Hand-over note, visit to a regional fire service

The service covers refineries, tunnels and warehouses. It wants a remotely driven, tracked firefighting robot with a water monitor, so that crews can stay back from heat and collapse. It will buy 30 a year and wants the build cost under €70,000 each.

**Getting there**
- It passes 900 mm fire doors with the nozzle pointing ahead. It stays within 2200 mm long and 1600 mm high, whatever is raised.
- It weighs no more than 650 kg empty, the limit of their tail lifts.
- It drives at 10 km/h and climbs a 200 mm kerb forwards.
- It climbs and holds 30° empty. With 800 kg of equipment on top, centred up to 200 mm above the carrying surface, it manages short 20° ramps and 15° side slopes.
- It turns on the spot on concrete, empty or loaded.
- It drags 50 m of charged 70 mm hose, tows hose trailers on a 50 mm ball (ISO 1103), and can haul itself free with 8 kN.

**Water**
- Supply comes through a UNI 70 coupling at 10 bar. The nozzle passes 2000 L/min at 7 bar. The waterway is rated for 16 bar.
- The operator aims it 80° to either side and from 15° down to 50° up, and changes from jet to fog, all remotely.
- The jet must not tip the empty robot, even across its width.

**Power and surroundings**
- 48 V electric, four hours of mixed work on a charge. Two people change the batteries at the fireground without opening the electronics.
- Enclosures to IP66. It works in spray, mud and radiant heat.
- An emergency stop removes drive and closes the brakes. A dead robot can be towed away.

They have their own workshop and will do repairs there, so worn running gear must come off with ordinary tools.

---

**What the numbers ask for**

I budget 555 kg for the robot, so 1355 kg loaded. An empty 30° climb needs 555 × 9.81 × sin 30° = 2.7 kN, plus about 0.2 kN of rolling drag. A loaded 20° ramp needs 4.5 kN plus 0.6 kN. Fifty metres of charged hose weighs about 217 kg and drags with roughly 1.1 kN.

At 7 bar water leaves at 37.4 m/s. At 33.3 kg/s it pushes back with 1.25 kN, more than a metre above the ground. That and the 900 mm door settle the layout.

**A narrow hull between the tracks**

Two 200 mm belts on 590 mm centres leave room for a hull 375 mm wide. Guards and bolts bring the width to 826 mm.

The two batteries weigh 36 kg each. They lie side by side, above the tracks' upper run, so that each slides straight out through its own hatch.

A water pipe inside the hull would take 72 mm from the packs, which nearly meet in the middle, and would put 16 bar beside the electrics. The water stays outside. It enters low at the tail, passes a hand valve and rises through an arched hose to a monitor on a platform. The inlet of the monitor stands still, so the hose does not follow the aim.

**Motors that do not fit across**

Motor, brake and encoder are 315 mm long together. Two in line need 630 mm, and the hull has 359 mm inside. The motors therefore lie lengthwise and drive through 15:1 right-angle hypoid reducers.

- Speed: 3500 / 15 = 233 rpm. Twelve teeth at 72 mm pitch give 12.1 km/h.
- Torque: 19 N m rated gives about 260 N m at the sprocket, and 42 N m peak gives about 570 N m.
- Pull: at the 137.5 mm pitch radius, both tracks give 3.8 kN rated and 8.3 kN peak. The empty climb runs within the rating. The loaded ramp uses peak torque, for a short time.
- Holding: 2 × 40 N m × 15 / 0.1375 m = 8.7 kN, enough for about 40° loaded.

The shaft runs in two taper roller bearings in a housing outside the hull wall. Four screws join its dog to the sprocket hub. With them out the hub runs free on bushes, and the robot can be towed.

**Tracks that follow the ground**

Rigid wheels would leave the load on one or two of them at a kerb. Each side has a beam that rocks ±5° and two bogies that rock ±15°, with eight twin road wheels in all. The sprocket's axis is 315 mm up, so a 200 mm kerb meets the belt below it.

The rocking changes the belt's path, and the idler must move 11.5 mm back or 21 mm forward. A plain screw tensioner cannot do that. A die spring takes up 12 mm of slack, and a gas spring yields 22 mm. Peak torque loads the idler with 2 × 570 / 0.1375 = 8.3 kN, so the gas spring is charged to 8.5 kN. Those 2% don't cover the belt's own tension or the pressure lost in the cold, so the stronger spring named below needs a reserve for both.

Beams and bogie plates are S355 steel, laser cut. Wheels are turned from 6061 and hard anodised. All road and idler wheels use the same 6205 bearing, which a workshop can buy anywhere.

**Carrying 800 kg over a plastic hood**

The hood cannot carry load. A stainless rail frame stands on lugs and feet that pass the load to the hull. The side rails are 30 × 5 mm tube. With free ends the bending on level ground would be 466 N m / 2127 mm³ = 219 MPa, about the yield of 304. Welded corners bring my estimate to about 130 MPa, and a 15° side slope adds about a quarter to the lower rail. The corners' stiffness matters and must be proved by a load test. Jolts come on top of 130 × 1.25 = 163 MPa, so the side rails are duplex steel 1.4462, yield 450 MPa, which stands 219 × 1.25 = 274 MPa even with free ends.

**A monitor that holds its aim**

Pan and tilt use the same worm drive with different motors, which saves a second design at this volume. The single-start worm has a lead angle of 4.8° and locks itself, so neither axis needs a brake.

Pan gives 36 N m at 24°/s. The water's 6.2 kN of thrust at 16 bar goes into a four-point contact bearing, so the drive has only friction and slope to overcome. Tilt gives 72 N m at 10°/s. At 11 bar the ball joint is pushed apart by 12.4 kN. On 8 mm radius trunnions, with friction of 0.1, that takes 10 N m, and the nozzle's weight takes about as much again. The rest is for the ball's O-ring, whose drag is to be tested.

The nozzle's ring gap is 5.66 mm wide. At its narrowest it has 2π × 26 × 5.66 = 924 mm², which passes 2070 L/min at 37.4 m/s before losses. Only 3% is left for them; if the flow falls short, a longer baffle stem must widen the gap.

Aimed sideways and 20° down, the jet starts to tip the robot about the road wheels' outer rims at 555 × 9.81 × 0.357 / 1.24 = 1.57 kN. A relief valve set to 11 bar keeps the reaction near 1.4 kN, provided that the waterway loses about 3 bar on the way to the nozzle.

**Processes for thirty a year**

The cost aim rules out large tooling. The hull is 5052 sheet, laser cut, bent, TIG welded and powder coated. The hoods are vacuum formed in PPSU with a 3 mm wall, which needs only a simple mould and stands heat. Three water bodies are sand cast in A356: two have bends and one a bulged chamber, which a drill cannot make. Most other pieces are laser cut from plate, or turned, milled or sawn from stock.

Tracks, motors, reducers, brakes, packs, controllers, winch, valve and bearings are bought.

**Power and signals**

Each pack feeds its own controller through a 200 A fuse and a contactor, so unequal packs never meet. Looms are tied to two rails under the deck. The monitor's cables rise through glands, and two of them cross the pan axis in free loops. The stop button has two channels. They drop the contactors, the controllers' enable, the brake supply and the monitor's feed.

**Building it and reaching it again**

The hull is welded, bored, leak tested and coated. Drives go in through the front deck opening, and their shafts from outside. Beams, tensioners and tracks follow, then electrics, covers, hoods and rails. The monitor is built on the bench, screwed to its platform and lifted on whole. The packs go in last.

To free a track, guard and guard bar come off, then the tension screw is backed off and the outer idler wheel removed. A round lid in the hood opens on the control board's fuses.

**Check against the brief**

- Width 900 mm: to be checked with the side legs folded. Without them it is 826 mm with the nozzle ahead. Panned fully sideways, the nozzle overhangs.
- Length 2200 mm: met, about 1910 mm.
- Height 1600 mm: met, 1453 mm as the shut-off bail swings over.
- Mass 650 kg: to be tested. The budget is 555 kg, but a tally of the pieces comes nearer 590 kg. That leaves 60 kg for the side legs and the bay wall.
- 10 km/h: to be tested. Twelve-tooth sprockets give 12.1 km/h, but ten-tooth ones 10.1 km/h, and only if the motors still reach 3500 rpm on a low battery.
- 200 mm kerb: to be tested. I expect about 250 mm forwards. The idler's axis is only 130 mm up, so reversing is worse.
- 30° empty, 20° loaded: met for pull and brakes; the tracks' grip is to be tested.
- 15° side slope loaded: met against tipping. With the robot's own mass taken 600 mm up, it tips at about 21°. The rail frame's strength there is to be tested.
- Turning on the spot: met empty, at about 250 N m a track. Missed loaded: 0.7 × 13.3 kN × 1.11 m / 4 / 0.59 m × 0.1375 m = 602 N m, against 570. It must then turn in an arc. It needs ten-tooth sprockets and a belt to suit: 602 × 10 / 12 = 502 N m, and 0.3 kN × 0.1146 m = 34 N m of rolling drag. That is only 6% inside the peak, on a guessed friction of 0.7. If the side legs bring the robot to 650 kg, it becomes 536 × 1450 / 1355 = 574 N m: missed. Motors with more peak torque must then be found, as the speed leaves no room for a lower gear, and the turn is to be tested. With the present motors the idler takes 8.3 × 12 / 10 = 10 kN, and a gas spring at least that strong must still be found to fit its slider.
- 800 kg: to be tested. The load has to lie in strips about 150 mm wide beside the monitor, and a tall one stops the nozzle from swinging sideways. Both stay open: the service must be asked what it carries, and whether it sprays with the load on. Bulky loads would need a flat bed in place of the monitor.
- Hose drag: met for pull. Trailer: the ball fits, and its pull is to be tested.
- 8 kN recovery: met for pull only once a pulley block is added. A single rope reaches 8 kN only with most of it out: the winch gives its 9 kN on the drum's first layer, but on a full drum 200 N m / 0.0335 m leaves about 6 kN. A pulley block for 2 × 9 = 18 kN therefore goes with each robot, and a shackle that holds the rope's end to a nose lug; neither is in the model yet. Doubled, the rope pulls about 12 kN before friction, at half the reach. The winch's mounting and the lug are to be tested.
- UNI 70: met. Flow at 10 bar supply and the 16 bar rating: to be tested.
- Aim: met for range, ±90° and −20° to 60°. Jet to fog: the sleeve travels 25 mm, and the pattern is to be tested.
- Jet stability: missed. On level ground the margin is about 12%, and it depends on the pressure lost ahead of the nozzle, which is to be tested. That is too little: motor-driven side legs must fold out before the nozzle swings sideways. Their reach is to be worked out for 11 bar at the nozzle, 1.25 × 11 / 7 = 1.96 kN, and they add weight.
- 48 V: met. Four hours: to be tested. The packs hold 6.2 kWh, and I estimate a mean draw of 0.9 kW.
- Battery change: missed. Two people can lift a 36 kg pack out through side panel and hatch, and no electronics cover comes off. But the bay is open toward the fuses, so spray must be kept out meanwhile. A sealed wall right round the packs, between their guides, must close it off, with the docks' leads sealed where they pass through. Still to be worked out are the seals for eleven leads, the thickest only 20 mm apart, a way in for the docks, which now come from above, and a vent for the closed bay.
- IP66 and heat: to be tested. The sealed hull has no active cooling, so full rated power is for minutes only.
- Emergency stop: to be tested. Towing a dead robot: met on the level, with four screws out of each hub. Its brakes then hold nothing, so chocks and a rigid bar must be specified for slopes.
- Workshop repair: met for the running gear. The 200 A fuses are a weak spot, since water module, rail frame and rear hood must come off first. A lid through hood and cover, under the module box, must be drawn.
- €70,000: not costed. Sheet metal, the shared worm drive and the bought units serve it.

**A robot that its own jet could tip**

The model below still lacks four changes named above: the side legs, the bay wall, the fuse lid, and the ten-tooth sprockets with their belt, gas spring and, at 650 kg, stronger motors. All four hold up its release, and the pulley block and its shackle must be added too.

design.py (build123d, millimetres) builds the pieces and their assembly, and ends with product, the parts list, where each made piece names the folder of its shop programs. Its other words: bodies: what moves as one, the first standing still; joins: how the copies of a body hold; joints: a tree, each at 0 in the pose drawn; stops: copies that meet at the end of a range; loops: pins that close a linkage; couples: gears, screws, belts and cables; followers: pushed along until they touch; rolls: how it runs on the floor; springs: their two ends; cables: drawn only; order: each copy with the way it comes from, and how far; show: about six seconds of the product at work; along: threaded on before the wire is fixed; bends: pressed aside as the other moves; carries: the load of its use; yearly: how many are made in a year; spec: the ratings, loads, sizes and flows of such a product; drives: what moves each axis; tools: tool points with their payload; harnesses: wires and cables with their ends, holds and runs, cut to length; tolerances: datums, sizes and fits that matter, by piece. Part 1 of 6:

FILE: design.py
"""Tracked firefighting robot with its water module. x to its right, y forward from the tail, z up from the ground."""
import math
from functools import cache

from build123d import *


SIDES = (1, -1)  # right, left
PITCH = {3: 0.5, 4: 0.7, 5: 0.8, 6: 1, 8: 1.25, 10: 1.5, 12: 1.75, 16: 2, 20: 2.5}
CLEAR = {3: 3.4, 4: 4.5, 5: 5.5, 6: 6.6, 8: 9, 10: 11, 12: 13.5, 16: 17.5}
SINK = {4: 9, 5: 11.2, 8: 18}  # countersinks for ISO 10642
FINE = 1.5  # pitch of glands and hollow necks, EN 60423


def grid(xs, ys):
    return [(x, y) for x in xs for y in ys]


def about(centre, offsets):
    return [(centre[0] + a, centre[1] + b) for a, b in offsets]


def ring(pcd, count, first=0):
    return [polar(pcd / 2, first + 360 * k / count) for k in range(count)]


def polar(radius, angle, centre=(0, 0)):
    return centre[0] + radius * math.cos(math.radians(angle)), centre[1] + radius * math.sin(math.radians(angle))


# Track: endless rubber, 200 x 72 x 47 links
TRACK_X, TRACK_W, LINKS = 295, 200, 47
BELT_T, CORD, LUG_H, HORN_H = 20, 11.5, 15, 22
IDLER, IDLER_D = (170, 130), 190  # the cord line is 47 x 72 long
SPROCKET, SPROCKET_ROOT, SPROCKET_TIP, SPROCKET_T, TEETH = (1440, 315), 252, 280, 20, 12

# Suspension: an arched beam a side, two bogies, four twin road wheels
PIVOT, PIVOT_D, BEAM_T, BEAM_SWING = (862, 222), 40, 20, 5
BOGIE_REACH, BOGIE_DROP, BOGIE_SWING = 290, 87, 15
WHEEL_REACH, WHEEL_DROP, WHEEL_D = 128, 25, 150
RIM_IN, RIM_OUT, SEAT_IN, SPACER_L = 34, 62, 43, 8  # from the track's middle
CHEEK_IN, CHEEK_T = 66, 10
WHEEL_SEAT = 51.98  # N7 for 6205; shoulders and caps hold the rings endwise
BOGIE_BORE, AXLE_D, STOP_REACH, STOP_RISE, STOP_D, STOP_SEAT = 28, 25, 48, 11, 24, 14
STOP_NECK, STOP_ROOT_R = 20, 1  # the stop pin tapers to pass the road wheel's rims
STOP_AT = polar(STOP_REACH, STOP_RISE)
BOSS_D, BOSS_BORE, BOSS_X, BOSS_L = 58, 44, 202.1, 107
AXLE_END, AXLE_SCREWS = 311.3, [(-10, 0), (10, 0)]
AXLE_BOSS_D, AXLE_FLANGE_T, AXLE_BOSS_HOLES, AXLE_SET = 56, 12.5, ring(72, 4, 45), 20
BOSS_SEAL, AXLE_SEAL, GROOVE_W = -4, 6, 3.4  # grooves for 2.5 cord, ISO 3601
SEAL_LEAD, SEAL_LEAD_ANGLE = 1.5, 20  # lead-ins of the hull's bores for that cord, ISO 3601-2
SEAL_FLARE = SEAL_LEAD * math.tan(math.radians(SEAL_LEAD_ANGLE))
ROLLER_D, ROLLER_RISE, ROLLER_OUT, ROLLER_SEAT, ROLLER_AXLE = 80, 82.5, 58, 41, 16
ROLLER = (PIVOT[0], PIVOT[1] + ROLLER_RISE)
DAMPER_TOP, DAMPER_X, DAMPER_SEAT, PIN_D = (1230, 362), 208.5, 20, 24.95
DAMPER_D, DAMPER_TRAVEL, DAMPER_PISTON = 36, 38, 84  # it has travel left when a buffer is fully squeezed, and its body clears the hull when the beam gives sideways
PIN_BOSS, PIN_BORE, PIN_BODY, CROSS_PIN, CROSS_PIN_AT = (50, 70), 35, 34.96, (8, 50), 24  # the bogies' pins can be drawn from the beam
PIN_SEAL, PIN_GROOVE, PIN_GROOVE_AT, V_RING_W = (21, 2), (21.7, 2.6), 73.8, 6  # groove to ISO 3601
BUFFER_D, BUFFER_H, BUFFER_STUD, BUFFER_STUD_L = 40, 15, 8, 23
OUTRIGGER, OUTRIGGER_Y, OUTRIGGER_END, OUTRIGGER_SCREWS = (40, 40), (PIVOT[0] - 275, PIVOT[0] + 275), 392, (350, 378)
BOGIES = [(PIVOT[0] + e * BOGIE_REACH, PIVOT[1] - BOGIE_DROP, e) for e in (-1, 1)]
WHEELS = [(y + k * WHEEL_REACH, z - WHEEL_DROP) for y, z, _ in BOGIES for k in (-1, 1)]
DAMPER_FOOT = BOGIES[1][:2]
DAMPER_L = math.dist(DAMPER_TOP, DAMPER_FOOT)

# Tensioner. The suspension changes the track's path by -23 to +42, for which the idler moves 11.5 back or 21 forward.
# A die spring in the hollow screw takes up the slack; the screw is turned in until the spring's seat closes on it, at 1.2 kN.
# A gas spring in the slider gives the length; it is charged to 8.5 kN, above the 8.3 kN with which peak torque pulls
TAKE_UP, RECOIL, TENSION_RANGE = 12, 22, (-10, 32)  # the screw goes back for a worn track, and forward to fit one
SLIDER_RANGE, NUT_BACK = (TENSION_RANGE[0] - TAKE_UP, RECOIL), -TENSION_RANGE[0]
SLIDER, SLIDER_Y, SLIDER_BEVEL, SEAM_RELIEF = 50, (145, 296), 4, (16, 1.5)
RECOIL_Y, RECOIL_D, RECOIL_ROD, SPRING_BORE, ROD_BORE = (188, 293), 38, (20, 27), 38.5, 20.5  # the rod's diameter and free length
SCREW_D, SCREW_PITCH, SCREW_Y, SCREW_FLATS, SCREW_FLOOR, SCREW_BORES = 30, 2, (298, 378), (27, 55), 6, (20.5, 10, 16)  # bores for spring, stem and washer
SPRING, SEAT_D, SEAT_STEM, CAGE_WASHER = (20, 10, 56), 26, 9.8, (15, 5.3, 1.2)  # the spring as fitted
SEAT_STEM_L = SPRING[2] + SCREW_FLOOR + TAKE_UP
GUIDE, GUIDE_WALL, GUIDE_R, GUIDE_NOTCH, SLIDE_STOP = 60, 4.5, 9, 32, (16.5, 262)  # corners to EN 10219
GUIDE_Y = (IDLER[0] + RECOIL, SLIDER_Y[1] + RECOIL)
TENSION_T, FOOT_T, FOOT_Y, FOOT_DOUBLER, DOUBLER_MITRE = 25, 15, (262, 450), (200, 50, 30), 60
FOOT_MIDDLE, FOOT_Z, FOOT_TOP, FOOT_DOWEL, FOOT_DOWEL_SEAT = sum(FOOT_Y) / 2, 211, 231, (16.01, 40), 15.97
FOOT_HOLES, FOOT_DOWEL_HOLES = grid((-52, 52), (-14, 6)), [(-74, 3), (74, 3)]  # the dowels take the track's pull and the idler's load, the bolts only the prying
FOOT_BOLTS, FOOT_DOWELS = (about((FOOT_MIDDLE, FOOT_Z), spots) for spots in (FOOT_HOLES, FOOT_DOWEL_HOLES))
IDLER_SEAT, IDLER_RIM, IDLER_HUB, IDLER_CAP_T, IDLER_CAP_HOLES = 30, 80, 73, 9, ring(64, 5)

# Track guards: outboard of the belt, which rises past them with the road wheels
GUARD_X, GUARD_T, GUARD_TOP, GUARD_BAR_T, STRIP_T, STRAP_T = 403, 5, 255, 6, 4, 2
GUARD_FRONT = OUTRIGGER_Y[1] + 15
GUARD_OUTLINE = [(120, 196, 45), (130, 99, 45), (308, 72, 200), (1307, 72, 25), (1272, 184, 30), (GUARD_FRONT, 240), (GUARD_FRONT, 270), (420, 270), (420, 240)]
GUARD_RELIEF = [(200, 400), (366, 400), (366, 530, 10), (334, 562, 10), (334, 1070, 10), (270, 1085), (270, 1200), (200, 1200)]  # room for the rear road wheel, the horns and the beam
GUARD_WINDOWS = [[(494, 214), (567, 130), (521, 130)], [(575, 198), (723, 198), (781, 131), (625, 131)], [(768, 198), (868, 198), (844, 153), (804, 153)],
                 [(921, 200), (973, 133), (899, 133)], [(1069, 198), (1109, 135), (1018, 135)]]
BAR_BOLTS, WEAR_BOLTS, GUARD_EYE = [(240, 131), (410, 131)], [(589, 94), (921, 94), (1259, 94)], (182, 137)
BAR_SCREW = (GUIDE_Y[1] + TENSION_T / 2, BAR_BOLTS[0][1])

# Hull
HULL_X, SIDE_T, BELLY_T, BELLY_R = 187.5, 8, 6, 12
INNER_X = HULL_X - SIDE_T
TAIL_Y, WALL_Y, NOSE_Y = 155, 1380, 1555
BELLY_Z, SHELF_Z, RIM_Z, DECK_T = 180, 490, 636, 10
DECK_Z, WING_Z = RIM_Z + DECK_T, SHELF_Z + DECK_T
KEEL = [(TAIL_Y, RIM_Z), (TAIL_Y, 250), (295, BELLY_Z), (1470, BELLY_Z), (NOSE_Y, 265), (NOSE_Y, SHELF_Z)]
OPENING_W, REAR_OPENING, FRONT_OPENING, COVER_LAP, COVER_T, GASKET_T = 310, (495, 760), (815, 1345), 26, 3, 3
SQUEEZED, GASKET_STOP_D = 2, 12  # closed-cell sponge, drawn down onto a steel ring at each screw
HATCH, HATCH_T = (440, 472.5), 5
HATCH_OUTLINE = [(-194, 148, 20), (-194, -143, 20), (40, -143, 200), (210, -129, 30), (210, 148, 30)]  # it comes straight out, between the hood's opening and the track
HATCH_KNOBS, HATCH_PINS = grid((-120, 20), (-132, 136)) + [(195, -70), (195, 70)], [(-85, 136), (110, 136)]  # it hangs on the pins while its knobs are out
INSERT_D, INSERT_PITCH, INSERT_L, INSERT_DEPTH = 10, 1.25, 15, 12  # each knob screws into a closed insert, so no thread passes the hull
COLLARS, COLLAR_D, COLLAR_BORE, NECK_D = [(0, 200), (0, 296), (0, 420), (-90, 420)], 70, 54, 22  # stop button, aerial, module socket, charging socket
SERVICE, SERVICE_D, SERVICE_BORE, SERVICE_H, SERVICE_SEAL = (0, 1190), 200, 170, 30, (2, 1.6)  # a hand hole through hood and cover, over the board's fuses
SERVICE_HOLES = ring((SERVICE_D + SERVICE_BORE) / 2, 6)
VENT, VENT_D = (0, 540), 40
LUG_X, LUG_W, LUG_BOLTS = (138, 248), 50, [(210, -15), (210, 15)]
LUG_WELL, LUG_WELL_D, LUG_WELL_END, LUG_WELL_DEPTH = 155, 20, HULL_X - 10.5, 26  # the well ends inside the deck's edge
DOUBLER_T, CAMERA_Z, NOSE_LUG_X, NOSE_EYE = 20, 430, 158, (1571, 463)
FLOOR_RIB, MAIN_SWITCH = (20, 40), (-115, 462)
KNEE_RISE, KNEE_LAND, KNEE_R = 30, 20, 30  # at each end of a floor rib
WALL_GLANDS, WINCH_GLANDS = [(150, 560), (-150, 560)], [(-104, 612), (-72, 612)]  # one round cable or wire in each
WINCH_Y, WINCH_BOLTS = 1455, grid((-62, 62), (-38, 38))
CABLE_RAIL, CABLE_RAIL_D = (168, 622), 10
CABLE_RAILS = [(s * CABLE_RAIL[0], CABLE_RAIL[1]) for s in SIDES]

# Hood. Rows: z; tail y; rear corner x, y; half width, from y, to y; front corner x, y; nose y
HOOD_TOP, HOOD_WALL, HOOD_EDGE, HOOD_SEAM, HOOD_GAP = 685, 3, 18, 880, 2
HOOD_ROWS = [(270, 44, 224, 108, 286, 240, 1230, 200, 1500, 1565), (560, 58, 214, 120, 273, 243, 1230, 190, 1490, 1548), (HOOD_TOP, 86, 192, 140, 267, 248, 1226, 178, 1468, 1520)]
HOOD_SKIRT = [(128, 260), (267, 375), (1150, 512), (1600, 512)]
HOOD_UNDER = HOOD_TOP - HOOD_WALL
HOOD_POSTS = grid((-197.5, 197.5), (840, 930, 1290))
PANEL_Y, PANEL_TOP, PANEL_R, PANEL_GAP, PANEL_RIB_T = 246, 662, 10, 1, 12  # the hood's sides come off over the battery hatches
PANEL_STEP = (365, 623)  # its top edge passes under the side lamp
PANEL_SCREWS = {370: (430, 580), 840: (485, 560)}  # y and heights: in the hatch's handle, in the hull's rib
PANEL_LEAN = math.degrees(math.atan((HOOD_ROWS[0][4] - HOOD_ROWS[-1][4]) / (HOOD_TOP - HOOD_ROWS[0][0])))
WINCH_BAY, STALK_HOLE, SPACER_HOLE, COLLAR_HOLES, LUG_HOLE, POST_HOLE, SERVICE_HOLE = (150, 578), 28, 24, (53, 128, 53, 53), 23, 7, SERVICE_D + 4
PLATE, PLATE_SIZE = (690, 614), (360, 74)

# Drives
RATIO, HOUSING_SPIGOT, HOUSING_FLANGE, HOUSING_END, HOUSING_HOLES = 15, 110, 14, 262, ring(140, 6)
HOUSING_PILOT, REDUCER_R, DRIVE_SEATS = 5, 85, (1115, 1395)  # the spigot passes the hull side and centres the reducer
CUP_X, CONE_SEAT, CUP_SEAT = (212, 228), 40.02, 79.96  # shoulders and the m6 and P7 seats of the two 30208 bearings, ISO 355
SHAFT_D, SHAFT_X, KEY_X, DRIVE_HEX, SEAL_LAND = 35, (60, 337.5), 135, 32, 60
HUB_D, HUB_X, DOG_T, SPROCKET_HOLES, DOG_HOLES = 96, (266, 318), 20, ring(130, 4, 45), ring(74, 4)
MOTOR_X, MOTOR_FACE, MOTOR_L, MOTOR_FLANGE, MOTOR_HOLES = 97, 1325, 225, 12, ring(185, 4, 45)
BRAKE_L, BRAKE_HOLES, ENCODER_HOLES = 64, ring(132, 3, 90), ring(72, 2)

# Electrics
PACK, PACK_X, BATTERY_GUIDE = (350, 235), 3, (40, 5)  # long, high; the inner end lies on the stop
LINER, LINER_LEAD, PACK_PLAY, NOTCH_PLAY = (30, 2), (12, 1.5), 3, 0.15  # notches in the hull sides locate the guides; coat, glue and the pack's tolerance take 1.7 of the play
# The left pack and dock lie upside down. Power pins and their tails are on the middle plane, so they keep their places; the small leads leave by whichever end of the dock's slot is up
DOCK, DOCK_H, DOCK_SEAT, DOCK_SLOT, DOCK_BOLTS = 60, 140, 18, 1, [(0, -56), (0, 56)]
DOCK_PINS = {14: (-14, 0), 11: (14, 0)}  # plus and minus, keyed by their diameters
PACK_AT = (440, HATCH[1])
PACK_FRONT, PACK_FLOOR = PACK_AT[0] + PACK[0] / 2, PACK_AT[1] - PACK[1] / 2
BAY_HALF = (PACK[0] + PACK_PLAY) / 2
BULKHEAD_Y, POWER_Y, POWER_Z, STUD_H, STUD_L = 640, 785, 388, 62, 20
FUSE, CONTACTOR, FUSE_STUD, CONTACTOR_STUD = (35, 720), (108, 705), 30, 16
FUSE_HOLES, CONTACTOR_HOLES = [(-22, 0), (22, 0)], [(-42, 0), (42, 0)]
SHELF_HOLES, LUG_T = about(FUSE, FUSE_HOLES) + about(CONTACTOR, CONTACTOR_HOLES), 3  # bus bar and cable lugs are equally thick
BUS_STUDS, CABLE_STUDS = ([(FUSE[0], FUSE[1] - e * FUSE_STUD), (CONTACTOR[0], CONTACTOR[1] + e * CONTACTOR_STUD)] for e in (-1, 1))
INVERTER, INVERTER_H, INVERTER_HOLES = (890, 480), 65, grid((-85, 85), (-55, 55))
INVERTER_DC, INVERTER_AC = [(-70, -30), (-70, 30)], [(70, -40), (70, 0), (70, 40)]
TRAY_Y, TRAY_SIZE, TRAY_T, LEDGE_Z, LEDGE, LEDGE_T, MOUNT_H = 1205, (304, 260), 4, 440, 50, 6, 15
TRAY_MOUNTS, LEDGE_SCREWS = grid((-141, 141), (-100, 100)), [(-60, 32), (60, 32)]
TRAY_Z = LEDGE_Z + LEDGE_T + MOUNT_H + TRAY_T
BOARD_Y, BOARD_SIZE, BOARD_T, BOARD_LIFT, BOARD_HOLES = -72, (220, 90), 1.6, 10, grid((-105, 0, 105), (-40, 40))
BOARD_PLUGS = {  # x, y and the nets from pin 1 on
    "J1": (-64, 35, ["GND", "+24V"]),
    **{f"J{2 + k}": (s * 86, -35, ["LAMP24", "LAMP24", "STOP_A", "CANH", "REAR", "SIDE", f"COIL_{'RL'[k]}", "CANL"]) for k, s in enumerate(SIDES)},
    **{f"J{4 + k}": (s * 55, -35, ["STOP_A", "CANH", "GND", "CANL"]) for k, s in enumerate(SIDES)},
    **{f"J{6 + k}": (s * 24, -35, ["BRAKE24", f"BRAKE_{'RL'[k]}"]) for k, s in enumerate(SIDES)},
    **{f"J{8 + k}": (s * 90, 35, ["LAMP24", "FRONT"]) for k, s in enumerate(SIDES)},
    "J10": (58, 35, ["STOP24", "STOP24", "STOP_A", "STOP_B"]),
    "J11": (24, 35, ["MODULE24", "CANH", "GND", "CANL"]),
    "J12": (-20, 35, ["PC24", "CANH", "GND", "CANL"]),
}
BOARD_PEGS = about(BOARD_PLUGS["J11"][:2], [(-8, -3.2), (8, -3.2)])  # of the monitor's header
UNIT_X, UNIT_Y, UNIT_H, UNIT_HOLES = (-88, 0, 88), 55, 40, [(0, -62), (0, 62)]  # converter, computer, radio

# Lamps: x of the face that carries the stalk, y, z, stalk length, way of the beam along y
LONG_STALK, SHORT_STALK, STALK_D, LAMP_NECK, LAMP_NECK_L, LAMP_SCREW, STALK_DRILLED = 90, 30, 26, 16, 13, 5.5, 14.5
RAIL_X, RAIL_Z, RAIL_D, RAIL_WALL, RAIL_REAR, RAIL_FRONT, RAIL_BEND = 250, 848, 30, 2, 286, 1385, 200
SIDE_RAIL_WALL, POST_WALL = 5, 3  # these carry the payload
REAR_LAMP, SIDE_LAMP, FRONT_LAMP = (HULL_X, 180, 565, LONG_STALK, -1), (LUG_X[1], RAIL_REAR, 664, SHORT_STALK, 1), (190, 1440, 560, SHORT_STALK, 1)

# Rail frame and platform
RAIL_FOOT_T, LOWER_RAIL_D, LOWER_RAIL_Z, WING_BOLTS = 10, 22, 815, [(284, -14), (284, 14)]
PLATFORM_X, PLATFORM_Y, PLATFORM_Z, PLATFORM_DROP, SHEET_T, SHEET_R = 229, (352, 1160), 938, 90, 5, 8
TAB_Y, TAB_Z, TAB_T, SPARE_HOLES = (470, 1110), 895, 6, [(368, 880), (1060, 905), (1144, 912)]
PLATFORM_GLANDS = [(-52, 1085), (-60, 700), (60, 700)]  # pan, tilt and nozzle cables
PEDESTAL_Y, PEDESTAL_X, PEDESTAL_LEAN, SADDLE_T, SADDLE_WASHER_T = 445, 52, 15, 8, 4
PLATFORM_RIB_Y, PLATFORM_RIB, SHIM_T = (508, 884), (8, 50), 2
BOX, BOX_X, BOX_SCREW_Y, BOX_SCREW_Z = (710, 689), 130, (-20, 80), 70  # the module box hangs under the platform and comes off with it

# Tail: valve and tow ball
VALVE_AT = Pos(0, -130, 530) * Rot(15, 0, 0)
VALVE_X, VALVE_Y, VALVE_Z, VALVE_BORE, VALVE_BOLTS = 60, 85, (-65, 105), 62, [(68, -35), (68, 70)]
PIPE_THREAD, PIPE_PITCH = 75.2, 2.31  # G 2 1/2, ISO 228
BRACKET_Y, BRACKET_Z, BRACKET_BOLTS, TAIL_SPACER = 40, (355, 485), grid((-42, 42), (380, 460)), (22, 5)
TOW, TOW_BALL_Y, TOW_W, TOW_H, TOW_RECESS, TOW_BOLTS, TOW_GAP, TOW_GAP_R = (140, 362), 40, 50, 121, (26, 18), [(0, 18), (0, 63)], 3, 5  # TOW: x and z of the block's foot
TOW_PLATE_X, TOW_PLATE_Z, TOW_PLATE_T, TOW_PLATE_HOLES, TOW_GROOVE, TOW_PLAY = (-78, 42), (-32, 153), 25, grid((-60, 12), (-16, 137)), 5, 0.1
TOW_PLATE_BOLTS, TOW_Y = about(TOW, TOW_PLATE_HOLES), (TOW_BALL_Y - TOW_W / 2, TAIL_Y - TOW_PLATE_T + TOW_GROOVE)

# Monitor
WATER_D, PIPE_D, COLLAR_OD, JOINT_D, JOINT_PITCH, JOINT_L = 56, 72, 86, 72, 2, 20  # all screwed joints are M72 x 2 on a flat seal
DOG_POINT, DOG_AT, DOG_SEAT, JOINT_GAP = (5.5, 4), 11, (5.6, 4.2), 0.2  # a dog screw clocks each elbow's joint, whose shoulder stays just open
PAN_Y, PAN_Z, PAN_POSE, PAN_RANGE = 880, 1130, -35, (-90, 90)  # PAN_Z: underside of the swivel bearing
TILT_POSE, TILT_RANGE, SLEEVE_RANGE = -6, (-20, 60), (-20, 5)
INLET_SLOPE, TOP_BEND, TOP_RISE, TOP_LEG = 3, 45, 32, 40
BELL_D, RING_T, RING_HOLES = 128, 6, [polar(57, a) for a in (30, 150, 210, 330)]
PAN_BEND, PAN_DROP, NECK_RISE, PAN_LEG, BALL_NECK, BALL_R, BALL_BUSH = 50, 8, 15, 72, 75, 62, (18, 16)
INLET_END, SWIVEL_L, COUPLING_L, COUPLING_D = 328, 78, 122, 118
STEM_AT, STEM_D, STEM_SQUARE, STEM_FACE, HANDLE_HUB, HANDLE_T, HANDLE_L, HANDLE_RISE, HANDLE_STOP = 145, 20, 12, 52, 16, 4, 225, 22, 20
HANDLE_HOLES = (130, 157, 184)
DISC_T, DISC_FLAT, DISC_GAP, DISC_HOLES, STEM_GLAND = 2.5, 1.5, 1.2, [(-13, 0), (13, 0)], STEM_D + 4
DOWEL_D, DOWEL_SEAT, DOWEL_PILOT, DOWEL_DEPTH, HUB_DOWEL = 8.01, 7.97, 7.7, 16, 7.95
PAD_AT, PAD_D, PAD_DROP, PAD_BOLTS, STEM_BOSS, FOOT_D, MOUNT_D = 280, 62, 100, (-16, 16), 56, 48, 44
EAR_X, EAR_W, SOCKET_L, STUB_R, STUB_STEP, STUB_FLANGE, TRUNNION_D, TRUNNION_L = 73, 48, 130, 16.5, 95, 6, 16, 26
STUB_HOLES = [polar(STUB_R, k * STUB_STEP) for k in (-1, 0, 1)]
STUB_DOWELS, STUB_DOWEL_L = [polar(STUB_R, s * STUB_STEP / 2) for s in SIDES], 16  # these carry the drives' torque, in holes reamed through both pieces together
CLIP_X, CLIP_Z, CLIP_EYE = FOOT_D / 2 + 0.4, -98, 11  # cable clips on the pan elbow's foot
BRACKET_T, BARREL_END, SLEEVE_Z, YOKE_BORE, YOKE_T, ACTUATOR_DROP, SPIDER_T = 8, 335, (238, 356), 84, 20, 68, 12

# Worm drives, one design for pan and tilt, sealed and filled with grease
MODULE, WHEEL_TEETH, WORM_PD, WORM_L = 2, 40, 24, 40
WORM_Y, WORM_Z, GEAR_FACE = (MODULE * WHEEL_TEETH + WORM_PD) / 2, 38, 16
LEAD_ANGLE = math.degrees(math.atan(MODULE / WORM_PD))
LID_Z, CASE_Z, CASE_R, CASE_TOP = 7, (17, 65), 56, 82
CASE_GASKET_T, CASE_JOINT = 0.5, 0.4  # free and squeezed
CASE_FACE, CASE_FLOOR, CAP_AT = CASE_Z[0] + CASE_JOINT, 53, CASE_R + CASE_JOINT
WHEEL_ROOM, CASE_BUSH, BUSH_DEPTH, WORM_BORE, WORM_SEAT, CAP_BORE = 88, 23, 8, 29, 32, 21
STUB_SEAL, WORM_SEAL = (20, 26, 4), (15, 24, 7)
END_PIN, END_PIN_R, END_PIN_AT, END_SLOT = (10, 28), 27, (0, 200), (11, 5.5)  # a dowel in the wheel meets the ends of a slot in the case 2 degrees outside each range
STUB_KEY, STUB_KEYWAY, WHEEL_KEYWAY, TANG_SLOT = (6, 6, 32), 6.5, 12.8, (5.1, 8)  # key and keyways to DIN 6885
CASE_HOLES = [(48, 14), (-48, 14), (35, -36), (-35, -36)]
CAP_T, CAP_HOLES, GEARMOTOR_HOLES, GEARMOTOR_L = 8, grid((-22, 22), (-15, 15)), ring(32, 4, 45), 100
GEARMOTOR_AT, MOUNT_BOLTS = CAP_AT + CAP_T, (-12, 12)


# Frames


def place(origin, z_dir=(0, 0, 1), x_dir=None):
    return Location(Plane(origin, x_dir, z_dir) if x_dir else Plane(origin, z_dir=z_dir))


def across(side, x, y, z):
    """A piece whose axis points outboard on that side."""
    return place((side * x, y, z), (side, 0, 0), (0, 1, 0))


def upright(side, x, thickness, y=0, z=0):
    """A plate drawn in side view, with its inboard face at x."""
    return place((x if side > 0 else -x - thickness, y, z), (1, 0, 0), (0, 1, 0))


def crosswise(y, x=0, z=0):
    """A piece drawn as seen from behind; its axis points to the tail."""
    return place((x, y, z), (0, -1, 0), (1, 0, 0))


def point(frame, x=0, y=0, z=0):
    return tuple(round(v, 3) for v in (frame * Pos(x, y, z)).position)


def way(frame, x=0, y=0, z=0):
    return [round(v, 6) for v in (frame * Pos(x, y, z)).position - frame.position]


FLIP = Rot(180, 0, 0)
SWIVEL_AT = Pos(0, PAN_Y, PAN_Z)
TOP_END = Pos(0, *polar(TOP_BEND, 90 - INLET_SLOPE, (-TOP_BEND, TOP_RISE))) * Rot(90 - INLET_SLOPE, 0, 0)
INLET_AT = SWIVEL_AT * TOP_END  # z runs back toward the hose, y up
PAN_AT = SWIVEL_AT * Rot(0, 0, PAN_POSE)
PAN_END = Pos(0, *polar(PAN_BEND, NECK_RISE - 90, (PAN_BEND, -PAN_DROP))) * Rot(NECK_RISE - 90, 0, 0)
BALL_AT = PAN_AT * PAN_END * Pos(0, 0, PAN_LEG + BALL_NECK)
NOZZLE_AT = BALL_AT * Rot(TILT_POSE - NECK_RISE, 0, 0)  # z along the jet, y down
BALL_CENTRE, MOUNT_BOSS = point(PAN_END, z=PAN_LEG + BALL_NECK)[1:], point(PAN_END, z=14)[1:]
PAN_FOOT = PLATFORM_Z + CASE_Z[1] - PAN_Z
PAN_DRIVE = place((0, PAN_Y, PAN_Z + PAN_FOOT), (0, 0, -1), (0, -1, 0))
TILT_DRIVE = PAN_AT * place((-EAR_X, *BALL_CENTRE), (-1, 0, 0), (0, -1, 0))
# The worms' z points at their motors
WORMS = [PAN_DRIVE * place((0, WORM_Y, WORM_Z), (-1, 0, 0), (0, 1, 0)), TILT_DRIVE * place((0, WORM_Y, WORM_Z), (1, 0, 0), (0, 1, 0))]
STUBS = [PAN_DRIVE * Rot(0, 0, -PAN_POSE), TILT_DRIVE * Rot(0, 0, -TILT_POSE)]
STEM_FRAME = INLET_AT * place((0, 0, STEM_AT), (1, 0, 0), (0, 0, -1))
SADDLE_AT = INLET_AT * place((0, -PAD_DROP - SHIM_T, PAD_AT), (0, -1, 0), (1, 0, 0))
HOSE_START, HOSE_END = VALVE_AT * Pos(0, 0, 165), INLET_AT * Pos(0, 0, INLET_END + SWIVEL_L + COUPLING_L)


# Sketches and features that many pieces share


def outline(corners):
    """A polygon; a third number rounds that corner."""
    with BuildSketch() as sketch:
        with BuildLine():
            Polyline(*[c[:2] for c in corners], close=True)
        make_face()
        for x, y, radius in (c for c in corners if len(c) == 3):
            fillet(sketch.vertices().sort_by_distance((x, y, 0))[0], radius)
    face = sketch.face()
    return face if face.normal_at().Z > 0 else -face


def profile(rows):
    """Half section of a round piece from (diameter, z); a third number chamfers that corner."""
    corners = [Vector(r[0] / 2, r[1]) for r in rows]
    points = []
    for k, row in enumerate(rows):
        near = [corners[k - 1], corners[(k + 1) % len(rows)]]
        points += [corners[k] + (p - corners[k]).normalized() * row[2] for p in near] if len(row) == 3 else [corners[k]]
    return Plane.XZ * outline([(p.X, p.Y) for p in points])


def both_ends(rows):
    """Rows of a round piece that is the same on both sides of z = 0."""
    return [*rows, *((r[0], -r[1], *r[2:]) for r in reversed(rows))]


def folded(skin, thickness, radius):
    """Section of a bent sheet: its outer skin, which turns left at each bend, and the inside radius."""
    corners = [Vector(*p) for p in skin]
    normals = [(b - a).normalized().rotate(Axis.Z, 90) for a, b in zip(corners, corners[1:])]
    inner = [c + (m + n) * (thickness / (1 + m.dot(n))) for c, m, n in zip(corners, normals[:1] + normals, normals + normals[-1:])]
    rounded = lambda points, r: [(p.X, p.Y, r) if 0 < k < len(points) - 1 else (p.X, p.Y) for k, p in enumerate(points)]
    return outline(rounded(corners, radius + thickness) + rounded(inner, radius)[::-1])


def holes(places, diameter):
    with Locations(*places):
        Hole(diameter / 2)


def bores(places, diameter, depth):
    """Blind holes along -z of each place."""
    with Locations(*places):
        Cylinder(diameter / 2, depth, align=(Align.CENTER, Align.CENTER, Align.MAX), mode=Mode.SUBTRACT)


def tapped(places, diameter, depth):
    """Blind tapped holes, drilled three pitches deeper."""
    bores(places, diameter, depth)
    bores(places, diameter - PITCH[diameter], depth + 3 * PITCH[diameter])


def posts(places, diameter, height):
    with Locations(*places):
        Cylinder(diameter / 2, height, align=(Align.CENTER, Align.CENTER, Align.MIN))


def block(x, y, z, mode=Mode.ADD):
    """A box between the given bounds."""
    with Locations((sum(x) / 2, sum(y) / 2, sum(z) / 2)):
        Box(x[1] - x[0], y[1] - y[0], z[1] - z[0], mode=mode)


def tube(outside, bore, length, start=0):
    with BuildPart() as part:
        revolve(profile([(bore, start), (outside, start), (outside, start + length), (bore, start + length)]), Axis.Z)
    return part.part


def male_joint(shoulder, toward, length=JOINT_L):
    """Rows of an M72 x 2 spigot, from its shoulder to its tip."""
    relief = shoulder + toward * (length - JOINT_L + 4)
    return [(JOINT_D - 3, shoulder), (JOINT_D - 3, relief), (JOINT_D, relief), (JOINT_D, shoulder + toward * length, 1.5)]


def female_joint(mouth, toward):
    """Rows of an M72 x 2 socket, from its mouth to the seat of its seal."""
    relief, seat = mouth + toward * (JOINT_L - 3), mouth + toward * (JOINT_L + 2)
    return [(JOINT_D, mouth, 0.5), (JOINT_D, relief), (JOINT_D + 1, relief), (JOINT_D + 1, seat)]


# Hull: welded aluminium, sealed


def cover_screws(opening):
    """Screws round a deck opening, about 150 apart."""
    edge, y0, y1 = (OPENING_W + COVER_LAP) / 2, opening[0] - COVER_LAP / 2, opening[1] + COVER_LAP / 2
    gaps = round((y1 - y0) / 150)
    return grid((-edge, edge), [y0 + (y1 - y0) * k / gaps for k in range(gaps + 1)]) + [(0, y0), (0, y1)]


COVER_SCREWS = cover_screws(REAR_OPENING) + cover_screws(FRONT_OPENING)


def bay_opening():
    """A guide lies in the notch at each corner; its end is welded all round and dressed flush."""
    (leg, wall), (x, y) = BATTERY_GUIDE, ((size + PACK_PLAY) / 2 + LINER[1] for size in PACK)
    back, tip = wall + NOTCH_PLAY, leg - wall + NOTCH_PLAY
    corner = [(x, y - tip), (x + back, y - tip), (x + back, y + back), (x - tip, y + back), (x - tip, y)]
    return outline([(i * a, j * b) for i, j in ((1, 1), (-1, 1), (-1, -1), (1, -1)) for a, b in corner[::i * j]])


def make_hull_side():
    with BuildPart() as side:
        extrude(outline([KEEL[0], *((*p, BELLY_R + BELLY_T) for p in KEEL[1:-1]), KEEL[-1], (WALL_Y, SHELF_Z), (WALL_Y, RIM_Z)]), SIDE_T)
        extrude(Pos(PACK_AT[0], PACK_AT[1] + PACK_PLAY / 2) * bay_opening(), SIDE_T, mode=Mode.SUBTRACT)
        for centre, seat in ((SPROCKET, HOUSING_SPIGOT), (PIVOT, AXLE_BOSS_D)):
            with Locations(Pos(*centre, SIDE_T), Pos(*centre) * FLIP):  # a lead-in on each face, as one plate serves left and right
                CounterSinkHole(seat / 2, seat / 2 + SEAL_FLARE, counter_sink_angle=2 * SEAL_LEAD_ANGLE)
        holes([DAMPER_TOP], 36.4)
        holes(about(SPROCKET, HOUSING_HOLES) + FOOT_BOLTS, CLEAR[10])
        holes(about(INVERTER, INVERTER_HOLES) + about((TRAY_Y, LEDGE_Z), LEDGE_SCREWS), CLEAR[6])
        holes(about(PIVOT, AXLE_BOSS_HOLES), 6)
        holes(FOOT_DOWELS, FOOT_DOWEL_SEAT)
        holes(about(HATCH, HATCH_KNOBS), INSERT_D)
        holes(about(HATCH, HATCH_PINS), DOWEL_SEAT)
        holes([REAR_LAMP[1:3]], LAMP_NECK)
    return side.part


def make_belly():
    with BuildPart() as belly:
        extrude(Plane.YZ * folded(KEEL, BELLY_T, BELLY_R), INNER_X, both=True)
        bores([crosswise(TAIL_Y, *p) for p in BRACKET_BOLTS], CLEAR[10], BELLY_T)
        bores([crosswise(TAIL_Y, *p) for p in TOW_PLATE_BOLTS], CLEAR[12], BELLY_T)
        bores([crosswise(TAIL_Y, *p) for p in CABLE_RAILS], CABLE_RAIL_D + 0.2, BELLY_T)
        bores([crosswise(TAIL_Y, *VENT)], VENT_D + 0.4, BELLY_T)
        bores([crosswise(NOSE_Y - BELLY_T, *p) for p in ((0, CAMERA_Z), MAIN_SWITCH)], NECK_D + 0.4, BELLY_T)
    return belly.part


def make_nose_shelf():
    half = [(HULL_X + 0.5, WALL_Y), (HULL_X + 0.5, WALL_Y - 25), (302, WALL_Y - 25, 10), (302, 1430, 20), (HULL_X, 1500), (HULL_X, NOSE_Y)]
    with BuildPart() as shelf:
        extrude(outline(half + [(-p[0], *p[1:]) for p in reversed(half)]), DECK_T)
        holes([(s * x, RAIL_FRONT + y) for s in SIDES for x, y in WING_BOLTS] + about((0, WINCH_Y), WINCH_BOLTS), 8)
    return shelf.part


def make_nose_lug():
    with BuildPart() as lug:  # an eye for a shackle or the push bar
        extrude(outline([(NOSE_Y, 400), (NOSE_Y + 14, 400, 5), (NOSE_Y + 38, 470, 30), (NOSE_Y + 38, WING_Z, 5), (NOSE_Y, WING_Z)]), DECK_T)
        holes([NOSE_EYE], 12)
    return lug.part


def make_front_wall():
    with BuildPart() as wall:
        block((-INNER_X, INNER_X), (SHELF_Z, RIM_Z), (0, BELLY_T))
        holes(CABLE_RAILS, CABLE_RAIL_D + 0.2)
        holes(WALL_GLANDS + WINCH_GLANDS, 12)
    return wall.part


def make_deck_frame():
    with BuildPart() as deck:
        block((-HULL_X, HULL_X), (TAIL_Y, WALL_Y), (0, DECK_T))
        for y0, y1 in (REAR_OPENING, FRONT_OPENING):
            with BuildSketch(), Locations((0, (y0 + y1) / 2)):
                RectangleRounded(OPENING_W, y1 - y0, 10)
            extrude(amount=DECK_T, mode=Mode.SUBTRACT)
        holes(COVER_SCREWS, 6)
        holes(COLLARS, COLLAR_BORE)
        holes([(s * LUG_WELL, RAIL_REAR) for s in SIDES], LUG_WELL_D)
    return deck.part


def deck_cover(opening, thickness, gasket=False):
    with BuildPart() as cover:
        with BuildSketch(), Locations((0, sum(opening) / 2)):
            RectangleRounded(OPENING_W + 2 * COVER_LAP, opening[1] - opening[0] + 2 * COVER_LAP, 12)
            if gasket:
                RectangleRounded(OPENING_W, opening[1] - opening[0], 10, mode=Mode.SUBTRACT)
        extrude(amount=thickness)
        holes(cover_screws(opening), GASKET_STOP_D if gasket else CLEAR[6])
    return cover.part


def make_rear_cover():
    return deck_cover(REAR_OPENING, COVER_T)


def make_front_cover():
    with BuildPart() as cover:
        add(deck_cover(FRONT_OPENING, COVER_T))
        holes([SERVICE], SERVICE_BORE)
    return cover.part


def make_service_collar():
    with BuildPart() as collar:
        add(tube(SERVICE_D, SERVICE_BORE, SERVICE_H))
        tapped([(*p, SERVICE_H) for p in SERVICE_HOLES], 6, 12)
    return collar.part


def make_service_gasket():
    with BuildPart() as gasket:
        add(tube(SERVICE_D, SERVICE_BORE, SERVICE_SEAL[0]))
        holes(SERVICE_HOLES, CLEAR[6])
    return gasket.part


def make_service_lid():
    with BuildPart() as lid:  # flush with the hood
        posts([(0, 0)], SERVICE_D, COVER_T)
        holes(SERVICE_HOLES, CLEAR[6])
    return lid.part


def make_rear_gasket():
    return deck_cover(REAR_OPENING, GASKET_T, gasket=True)


def make_front_gasket():
    return deck_cover(FRONT_OPENING, GASKET_T, gasket=True)


def hatch_plate(thickness, hole):
    with BuildPart() as plate:
        extrude(outline(HATCH_OUTLINE), thickness)
        holes(HATCH_KNOBS, hole)
        holes(HATCH_PINS, 8.4)
    return plate.part


def make_battery_hatch():
    return hatch_plate(HATCH_T, CLEAR[6])


def make_hatch_gasket():
    with BuildPart() as gasket:  # its middle bar holds the pack on its dock
        add(hatch_plate(GASKET_T, GASKET_STOP_D))
        with BuildSketch(), Locations((-97, 0), (97, 0)):
            RectangleRounded(158, 238, 12)
        extrude(amount=GASKET_T, mode=Mode.SUBTRACT)
    return gasket.part


def make_gasket_stop():
    return tube(GASKET_STOP_D, CLEAR[6], SQUEEZED)


def angle_bar(leg, wall):
    return outline([(0, 0), (leg, 0), (leg, wall), (wall, wall), (wall, leg), (0, leg)])


def make_battery_guide():
    with BuildPart() as guide:
        extrude(angle_bar(*BATTERY_GUIDE), HULL_X, both=True)
    return guide.part


def make_guide_liner():
    (leg, wall), (long, deep) = LINER, LINER_LEAD
    room = lambda z, inner: Plane.XY.offset(z) * outline([(inner, inner), (leg + 1, inner), (leg + 1, leg + 1), (inner, leg + 1)])
    with BuildPart() as liner:  # its bevelled end leads the pack in
        extrude(Plane.XY.offset(PACK_X) * angle_bar(*LINER), HULL_X - PACK_X)
        loft([room(HULL_X - long, wall), room(HULL_X, wall - deep)], mode=Mode.SUBTRACT)
    return liner.part


def make_battery_stop():
    with BuildPart() as stop:
        block((-BAY_HALF - LINER[1], BAY_HALF + LINER[1]), (-LINER[1], 200), (-PACK_X, PACK_X))
        holes([(x, 100) for x in (-95, 40)], 110)
        holes(about(((PACK[0] - DOCK) / 2, PACK[1] / 2), DOCK_BOLTS), CLEAR[6])
    return stop.part


def make_bulkhead():
    with BuildPart() as bulkhead:  # its top is the shelf for fuses and contactors
        extrude(Plane.YZ * folded([(POWER_Y, POWER_Z), (BULKHEAD_Y, POWER_Z), (BULKHEAD_Y, BELLY_Z + BELLY_T)], BELLY_T, BELLY_R), INNER_X, both=True)
        bores([(s * x, y, POWER_Z) for s in SIDES for x, y in SHELF_HOLES], 5, BELLY_T)
        bores([crosswise(BULKHEAD_Y, x, 250) for x in (-110, 0, 110)], 70, BELLY_T)
    return bulkhead.part


def make_tail_doubler():
    x, (low, high) = TOW[0] + TOW_PLATE_X[0], (TOW[1] + z for z in TOW_PLATE_Z)
    with BuildPart() as doubler:  # passes the hose's drag and the tow's pull to both hull sides
        extrude(outline([(-INNER_X, BRACKET_Z[0]), (x - 35, BRACKET_Z[0], 20), (x - 5, low - 5, 20), (INNER_X, low - 5),
                         (INNER_X, high + 5), (x - 5, high + 5, 20), (x - 35, BRACKET_Z[1], 20), (-INNER_X, BRACKET_Z[1])]), DOUBLER_T)
        holes(BRACKET_BOLTS, 10)
        holes(TOW_PLATE_BOLTS, 12)
    return doubler.part


def make_outrigger():
    half, high = OUTRIGGER[0] / 2, OUTRIGGER[1] / 2
    with BuildPart() as bar:
        block((HULL_X, OUTRIGGER_END), (-half, half), (-high, high))
        tapped([(x, 0, high) for x in OUTRIGGER_SCREWS], 6, 14)
        tapped([Pos(TRACK_X, 0, -high) * FLIP], BUFFER_STUD, BUFFER_STUD_L + 2)
    return bar.part


def make_floor_rib():
    thick, high = FLOOR_RIB
    half = [(INNER_X, 0), (INNER_X, high + KNEE_RISE), (INNER_X - KNEE_LAND, high + KNEE_RISE), (INNER_X - KNEE_LAND - KNEE_RISE, high, KNEE_R)]
    with BuildPart() as rib:  # ties a pair of outriggers: its knees back their whole roots, its middle passes under the motors
        extrude(outline(half + [(-p[0], *p[1:]) for p in reversed(half)]), thick)
    return rib.part


def make_drive_seat():
    high = SPROCKET[1] - REDUCER_R - 0.3 - BELLY_Z - BELLY_T
    with BuildPart() as seat:  # the drives rest on two of these until the housings' pilots lift them 0.3
        block((-INNER_X, INNER_X), (0, high), (0, DECK_T))
    return seat.part


def make_damper_boss():
    with BuildPart() as boss:  # the damper's eye rocks on its journal
        revolve(profile([(0, -28), (36, -28, 1), (36, 0, 1), (PIN_D, 0, 0.8), (PIN_D, DAMPER_SEAT, 1), (0, DAMPER_SEAT)]), Axis.Z)
        tapped([(0, 0, DAMPER_SEAT)], 8, 16)
    return boss.part


def make_deck_lug():
    """Carries a foot of the rail frame and a side lamp, whose cable drops through it into the hull. It is welded to the deck all round the well."""
    high, lamp = HOOD_UNDER - DECK_Z, place((LUG_X[1], 0, SIDE_LAMP[2] - DECK_Z), (1, 0, 0))
    with BuildPart() as lug:
        block(LUG_X, (-LUG_W / 2, LUG_W / 2), (0, high))
        with BuildSketch():
            SlotCenterPoint(((LUG_WELL + LUG_WELL_END - LUG_WELL_D / 2) / 2, 0), (LUG_WELL, 0), LUG_WELL_D)
        extrude(amount=LUG_WELL_DEPTH, mode=Mode.SUBTRACT)
        bores([lamp], LAMP_NECK - FINE, LUG_X[1] - LUG_WELL_END + 5)
        bores([lamp], LAMP_NECK, 15)
        tapped([(*p, high) for p in LUG_BOLTS], 8, 20)
    return lug.part


def make_lug_spacer():
    return tube(LUG_HOLE - 3, CLEAR[8], HOOD_WALL)  # keeps the rail's screws from clamping through the hood


def make_deck_collar():
    high = HOOD_TOP + 1 - DECK_Z
    with BuildPart() as collar:
        revolve(profile([(COLLAR_BORE, 0), (COLLAR_D, 0), (COLLAR_D, high - 4), (50, high - 4), (50, high, 0.8), (NECK_D, high), (NECK_D, high - 8), (COLLAR_BORE, high - 8)]), Axis.Z)
    return collar.part

def make_hood_post():
    high, half = HOOD_UNDER - DECK_Z, HOOD_POSTS[-1][0] - HULL_X
    with BuildPart() as post:
        block((-half, half), (-half, half), (-40, high))
        tapped([(0, 0, high)], 6, 12)
    return post.part


def make_lamp_bracket():
    with BuildPart() as bracket:
        extrude(outline([(-18, WING_Z - FRONT_LAMP[2]), (18, WING_Z - FRONT_LAMP[2]), (18, 20, 12), (-18, 20, 12)]), DECK_T)
        holes([(0, 0)], LAMP_NECK)
    return bracket.part


def make_cable_rail():
    with BuildPart() as rail:  # plug welded in both end walls
        posts([(0, 0)], CABLE_RAIL_D, WALL_Y - TAIL_Y)
    return rail.part


def make_tray_ledge():
    with BuildPart() as ledge:
        extrude(angle_bar(LEDGE, LEDGE_T), 120, both=True)
        bores([place((LEDGE_T, z, y), (1, 0, 0)) for y, z in LEDGE_SCREWS], 6, LEDGE_T)
        bores([place((INNER_X - x, LEDGE_T, y), (0, 1, 0)) for x, y in TRAY_MOUNTS if x > 0], 6, LEDGE_T)
    return ledge.part


def make_tray():
    with BuildPart() as tray:
        with BuildSketch():
            RectangleRounded(*TRAY_SIZE, 10)
        extrude(amount=TRAY_T)
        holes(TRAY_MOUNTS, CLEAR[6])
        holes(about((0, BOARD_Y), BOARD_HOLES), 3)
        holes([p for x in UNIT_X for p in about((x, UNIT_Y), UNIT_HOLES)], 4)
    return tray.part


def make_control_board():
    with BuildPart() as board:
        with BuildSketch():
            Rectangle(*BOARD_SIZE)
        extrude(amount=BOARD_T)
        holes(BOARD_HOLES, 3.2)
        holes(BOARD_PEGS, 3)
    return board.part


def make_bus_bar():
    span = math.dist(*BUS_STUDS)
    with BuildPart() as bar:
        with BuildSketch(), Locations((span / 2, 0)):
            SlotCenterToCenter(span, 24)
        extrude(amount=LUG_T)
        holes([(0, 0), (span, 0)], CLEAR[8])
    return bar.part


def stalk_rows(length):
    return [(10, -10), (LAMP_NECK, -10, 1), (LAMP_NECK, -2.5), (13.8, -2.5), (13.8, 0), (STALK_D, 0, 0.5), (STALK_D, length, 0.5), (10, length)]


def lamp_stalk(length):
    """Hollow, for the lamp's cable, and screwed in by M16 x 1.5. The lamp is plugged, pushed into the plain socket without turning, and locked by a set screw."""
    with BuildPart() as stalk:
        revolve(profile(stalk_rows(length)), Axis.Z)
        floor, cone = length - LAMP_NECK_L - 1, length - STALK_DRILLED
        revolve(profile([(0, cone - 0.3 * LAMP_NECK), (LAMP_NECK - 0.2, cone), (LAMP_NECK - 0.2, floor), (LAMP_NECK, floor), (LAMP_NECK, length), (0, length)]), Axis.Z, mode=Mode.SUBTRACT)
        bores([place((STALK_D / 2 + 1, 0, length - LAMP_SCREW), (1, 0, 0))], 5, 8)
    return stalk.part


def make_long_stalk():
    return lamp_stalk(LONG_STALK)


def make_short_stalk():
    return lamp_stalk(SHORT_STALK)




def hood_plan(z, tail, rear_x, rear_y, half, y0, y1, front_x, front_y, nose, inset):
    with BuildSketch() as plan:
        with BuildLine():
            ThreePointArc((-rear_x, rear_y), (0, tail), (rear_x, rear_y))
            Polyline((rear_x, rear_y), (half, y0), (half, y1), (front_x, front_y))
            ThreePointArc((front_x, front_y), (0, nose), (-front_x, front_y))
            Polyline((-front_x, front_y), (-half, y1), (-half, y0), (-rear_x, rear_y))
        make_face()
        fillet(plan.vertices(), 40)
        if inset:
            offset(amount=-inset)
    return Pos(0, 0, z) * plan.face()


@cache
def hood_body(inset=0):
    with BuildPart() as body:
        loft([hood_plan(*row, inset) for row in HOOD_ROWS], ruled=True)
        if inset:
            split(bisect_by=Plane.XY.offset(HOOD_TOP - inset), keep=Keep.BOTTOM)
        fillet(body.faces().sort_by(Axis.Z)[-1].edges(), HOOD_EDGE - inset)
    return body.part


@cache
def hood_shell():
    with BuildPart() as shell:
        add(hood_body())
        add(hood_body(HOOD_WALL), mode=Mode.SUBTRACT)
        extrude(Plane.YZ * outline([*HOOD_SKIRT, (HOOD_SKIRT[-1][0], HOOD_SKIRT[0][1])]), 300, both=True, mode=Mode.SUBTRACT)
        bores([across(s, 300, *lamp[1:3]) for s in SIDES for lamp in (REAR_LAMP, SIDE_LAMP)], STALK_HOLE, 120)
        bores([(*p, HOOD_TOP + 1) for p in HOOD_POSTS], POST_HOLE, 10)
    return shell.part


def make_rear_hood():
    with BuildPart() as hood:
        add(hood_shell())
        split(bisect_by=Plane.XZ.offset(HOOD_GAP / 2 - HOOD_SEAM), keep=Keep.TOP)
        for spot, hole in zip(COLLARS, COLLAR_HOLES):  # it passes over what stands on the collars
            bores([(*spot, HOOD_TOP + 1)], hole, 10)
        bores([(s * x, RAIL_REAR + y, HOOD_TOP + 1) for s in SIDES for x, y in LUG_BOLTS], LUG_HOLE, 10)
        bores([crosswise(30, *p) for p in BRACKET_BOLTS], SPACER_HOLE, 80)
        with BuildSketch(Plane.XZ), Locations((TOW[0], TOW[1] + TOW_H / 2)):
            RectangleRounded(TOW_W + 2 * TOW_GAP, TOW_H + 2 * TOW_GAP, TOW_GAP_R)
        extrude(amount=-TOW_Y[1], mode=Mode.SUBTRACT)
        extrude(Plane.YZ * outline([(PANEL_Y, 0), (HOOD_SEAM, 0), (HOOD_SEAM, PANEL_TOP), (PANEL_STEP[0], PANEL_TOP, PANEL_R), PANEL_STEP, (PANEL_Y, PANEL_STEP[1], PANEL_R)]), 300, both=True, mode=Mode.SUBTRACT)
    return hood.part


def make_front_hood():
    with BuildPart() as hood:
        add(hood_shell())
        split(bisect_by=Plane.XZ.offset(-HOOD_GAP / 2 - HOOD_SEAM), keep=Keep.BOTTOM)
        block((-300, 300), (FRONT_LAMP[1] - STALK_HOLE / 2, FRONT_LAMP[1] + STALK_HOLE / 2), (SHELF_Z, FRONT_LAMP[2]), Mode.SUBTRACT)  # it lifts off past the lamps
        bores([across(s, 300, *FRONT_LAMP[1:3]) for s in SIDES], STALK_HOLE, 120)
        block((-WINCH_BAY[0] / 2, WINCH_BAY[0] / 2), (1500, 1600), (SHELF_Z, WINCH_BAY[1]), Mode.SUBTRACT)
        bores([(*SERVICE, HOOD_TOP + 1)], SERVICE_HOLE, 10)
    return hood.part


def on_hood(start, direction):
    """The place where a line meets the hood's outside, with z out of it."""
    spot, normal = min(hood_body().find_intersection_points(Axis(start, direction)), key=lambda hit: (hit[0] - Vector(start)).length)
    return place(spot, normal, Vector(0, 0, 1).cross(normal) if normal.Z < 0.99 else (1, 0, 0))


def on_panel(side, y, z):
    """The place on a side panel's outside, with z out of it."""
    x, up = polar(1, PANEL_LEAN)
    return place((side * (HOOD_ROWS[0][4] - (z - HOOD_ROWS[0][0]) * up / x), y, z), (side * x, 0, up), (0, 1, 0))


def skirt_height(y):
    (y0, z0), (y1, z1) = next(pair for pair in zip(HOOD_SKIRT, HOOD_SKIRT[1:]) if y <= pair[1][0])
    return z0 + (z1 - z0) * (y - y0) / (y1 - y0)


def make_side_panel():
    flat = lambda y, z, *radius: (y, z / math.cos(math.radians(PANEL_LEAN)), *radius)
    rear, step, front = PANEL_Y + PANEL_GAP, PANEL_STEP[0] + PANEL_GAP, HOOD_SEAM - HOOD_GAP / 2
    low, top, corner = PANEL_STEP[1] - PANEL_GAP, PANEL_TOP - PANEL_GAP, PANEL_R - PANEL_GAP
    corners = [(rear, skirt_height(rear), 3), HOOD_SKIRT[1], (front, skirt_height(front), 3), (front, top, 3), (step, top, corner), (step, low, PANEL_GAP), (rear, low, corner)]
    with BuildPart() as panel:
        extrude(outline([flat(*c) for c in corners]), HOOD_WALL)
        holes([flat(y, z) for y, heights in PANEL_SCREWS.items() for z in heights], CLEAR[5])
    return panel.part


def panel_carrier(root, heights):
    """A plate that stands out from x = root to the side panel, with a hand hole."""
    edge = lambda z: tuple((on_panel(1, 0, z) * Pos(0, 0, -HOOD_WALL)).position)[::2]
    low, high = edge(heights[0] - 15), edge(heights[1] + 15)
    with BuildPart() as rib:
        extrude(outline([(root, low[1]), (*low, 5), (*high, 5), (root, high[1])]), PANEL_RIB_T)
        with BuildSketch(), Locations((root + 34, sum(heights) / 2)):
            SlotOverall(heights[1] - heights[0] - 10, 38, rotation=90)
        extrude(amount=PANEL_RIB_T, mode=Mode.SUBTRACT)
        tapped([place((*edge(z), PANEL_RIB_T / 2), polar(1, PANEL_LEAN)) for z in heights], 5, 11)
    return rib.part


def make_hatch_handle():
    return panel_carrier(HULL_X + SQUEEZED + HATCH_T, PANEL_SCREWS[min(PANEL_SCREWS)])


def make_panel_rib():
    return panel_carrier(HULL_X, PANEL_SCREWS[max(PANEL_SCREWS)])


def side_plate(margin, thickness):
    with BuildPart() as plate:
        with BuildSketch():
            RectangleRounded(PLATE_SIZE[0] + 2 * margin, PLATE_SIZE[1] + 2 * margin, 3 + margin / 2)
        extrude(amount=thickness)
    return plate.part


def make_plate_pad():
    return side_plate(6, 2)


def make_number_plate():
    return side_plate(0, 1.5)


# Running gear


def track_wheels(grow):
    """Centre, radius and the wrapped angles of the three wheels that shape the track."""
    wheels = [(SPROCKET, SPROCKET_ROOT / 2 + grow), (IDLER, IDLER_D / 2 + grow), (WHEELS[-1], WHEEL_D / 2 + grow)]
    leaves = [math.degrees(math.atan2(b[1] - a[1], b[0] - a[0]) - math.acos((r - q) / math.dist(a, b))) for (a, r), (b, q) in zip(wheels, wheels[1:] + wheels[:1])]
    return [(centre, radius, leaves[k - 1], (leaves[k] - leaves[k - 1]) % 360) for k, (centre, radius) in enumerate(wheels)]


def track_loop(grow):
    """The track's line, so far outside its running face, from the sprocket's lower tangent over its top."""
    arcs = [[polar(radius, start + wrap * f, centre) for f in (0, 0.5, 1)] for centre, radius, start, wrap in track_wheels(grow)]
    return [edge for k, arc in enumerate(arcs) for edge in (Edge.make_three_point_arc(*arc), Edge.make_line(arc[2], arcs[(k + 1) % 3][0]))]


def track_stations(phase):
    """A place for each link on the cord line: x along the track, y outward."""
    edges = track_loop(CORD)
    total = sum(e.length for e in edges)
    _, radius, start, _ = track_wheels(CORD)[0]
    for k in range(LINKS):
        run = (math.radians(-start) * radius + (k + phase) * total / LINKS) % total
        for edge in edges:
            if run < edge.length:
                yield place(edge @ (run / edge.length), (0, 0, -1), edge % (run / edge.length))
                break
            run -= edge.length


def track_lug():
    crown = BELT_T + LUG_H - CORD
    with BuildPart() as lug:
        extrude(Plane.ZX * outline([(14, -10), (50, -10), (98, -18), (98, 4), (43, 12), (43, 33), (22, 33), (22, 12), (14, 12)]), crown)
        extrude(Plane.YZ * outline([(0, 0), (crown, 0), (crown, 82), (crown - LUG_H - 1, 97), (0, 97)]), 40, both=True, mode=Mode.INTERSECT)
        mirror(about=Plane.XY)
    return lug.part


def track_horn():
    with BuildPart() as horn:
        extrude(Plane.XY.offset(14) * outline([(-16, -5), (16, -5), (8, -CORD - HORN_H), (-8, -CORD - HORN_H)]), 16)
        mirror(about=Plane.XY)
    return horn.part


def make_track():
    lug, horn = track_lug(), track_horn()
    with BuildPart() as track:
        extrude(Face(Wire(track_loop(BELT_T)), [Wire(track_loop(0))]), TRACK_W / 2, both=True)
        add([solid for at in track_stations(0) for solid in (at * lug).solids()] + [solid for at in track_stations(0.5) for solid in (at * horn).solids()])
        with Locations(*track_stations(0)):
            Box(32, 40, 25, mode=Mode.SUBTRACT)  # windows for the sprocket's teeth
        block((0, 1700), (-20, 0), (-TRACK_W, TRACK_W), Mode.SUBTRACT)  # the lugs flatten on the ground
    return track.part


def make_sprocket():
    root, tip = SPROCKET_ROOT / 2, SPROCKET_TIP / 2
    with BuildPart() as sprocket:
        with BuildSketch() as plate:
            Circle(root)
            with PolarLocations(0, TEETH):
                Polygon((root - 4, -13), (tip, -6), (tip, 6), (root - 4, 13), align=None)
            fillet([v for v in plate.vertices() if Vector(v).length > root - 0.1], 4)
        extrude(amount=SPROCKET_T)
        holes([(0, 0)], HUB_D)
        holes(SPROCKET_HOLES, CLEAR[12])
    return sprocket.part
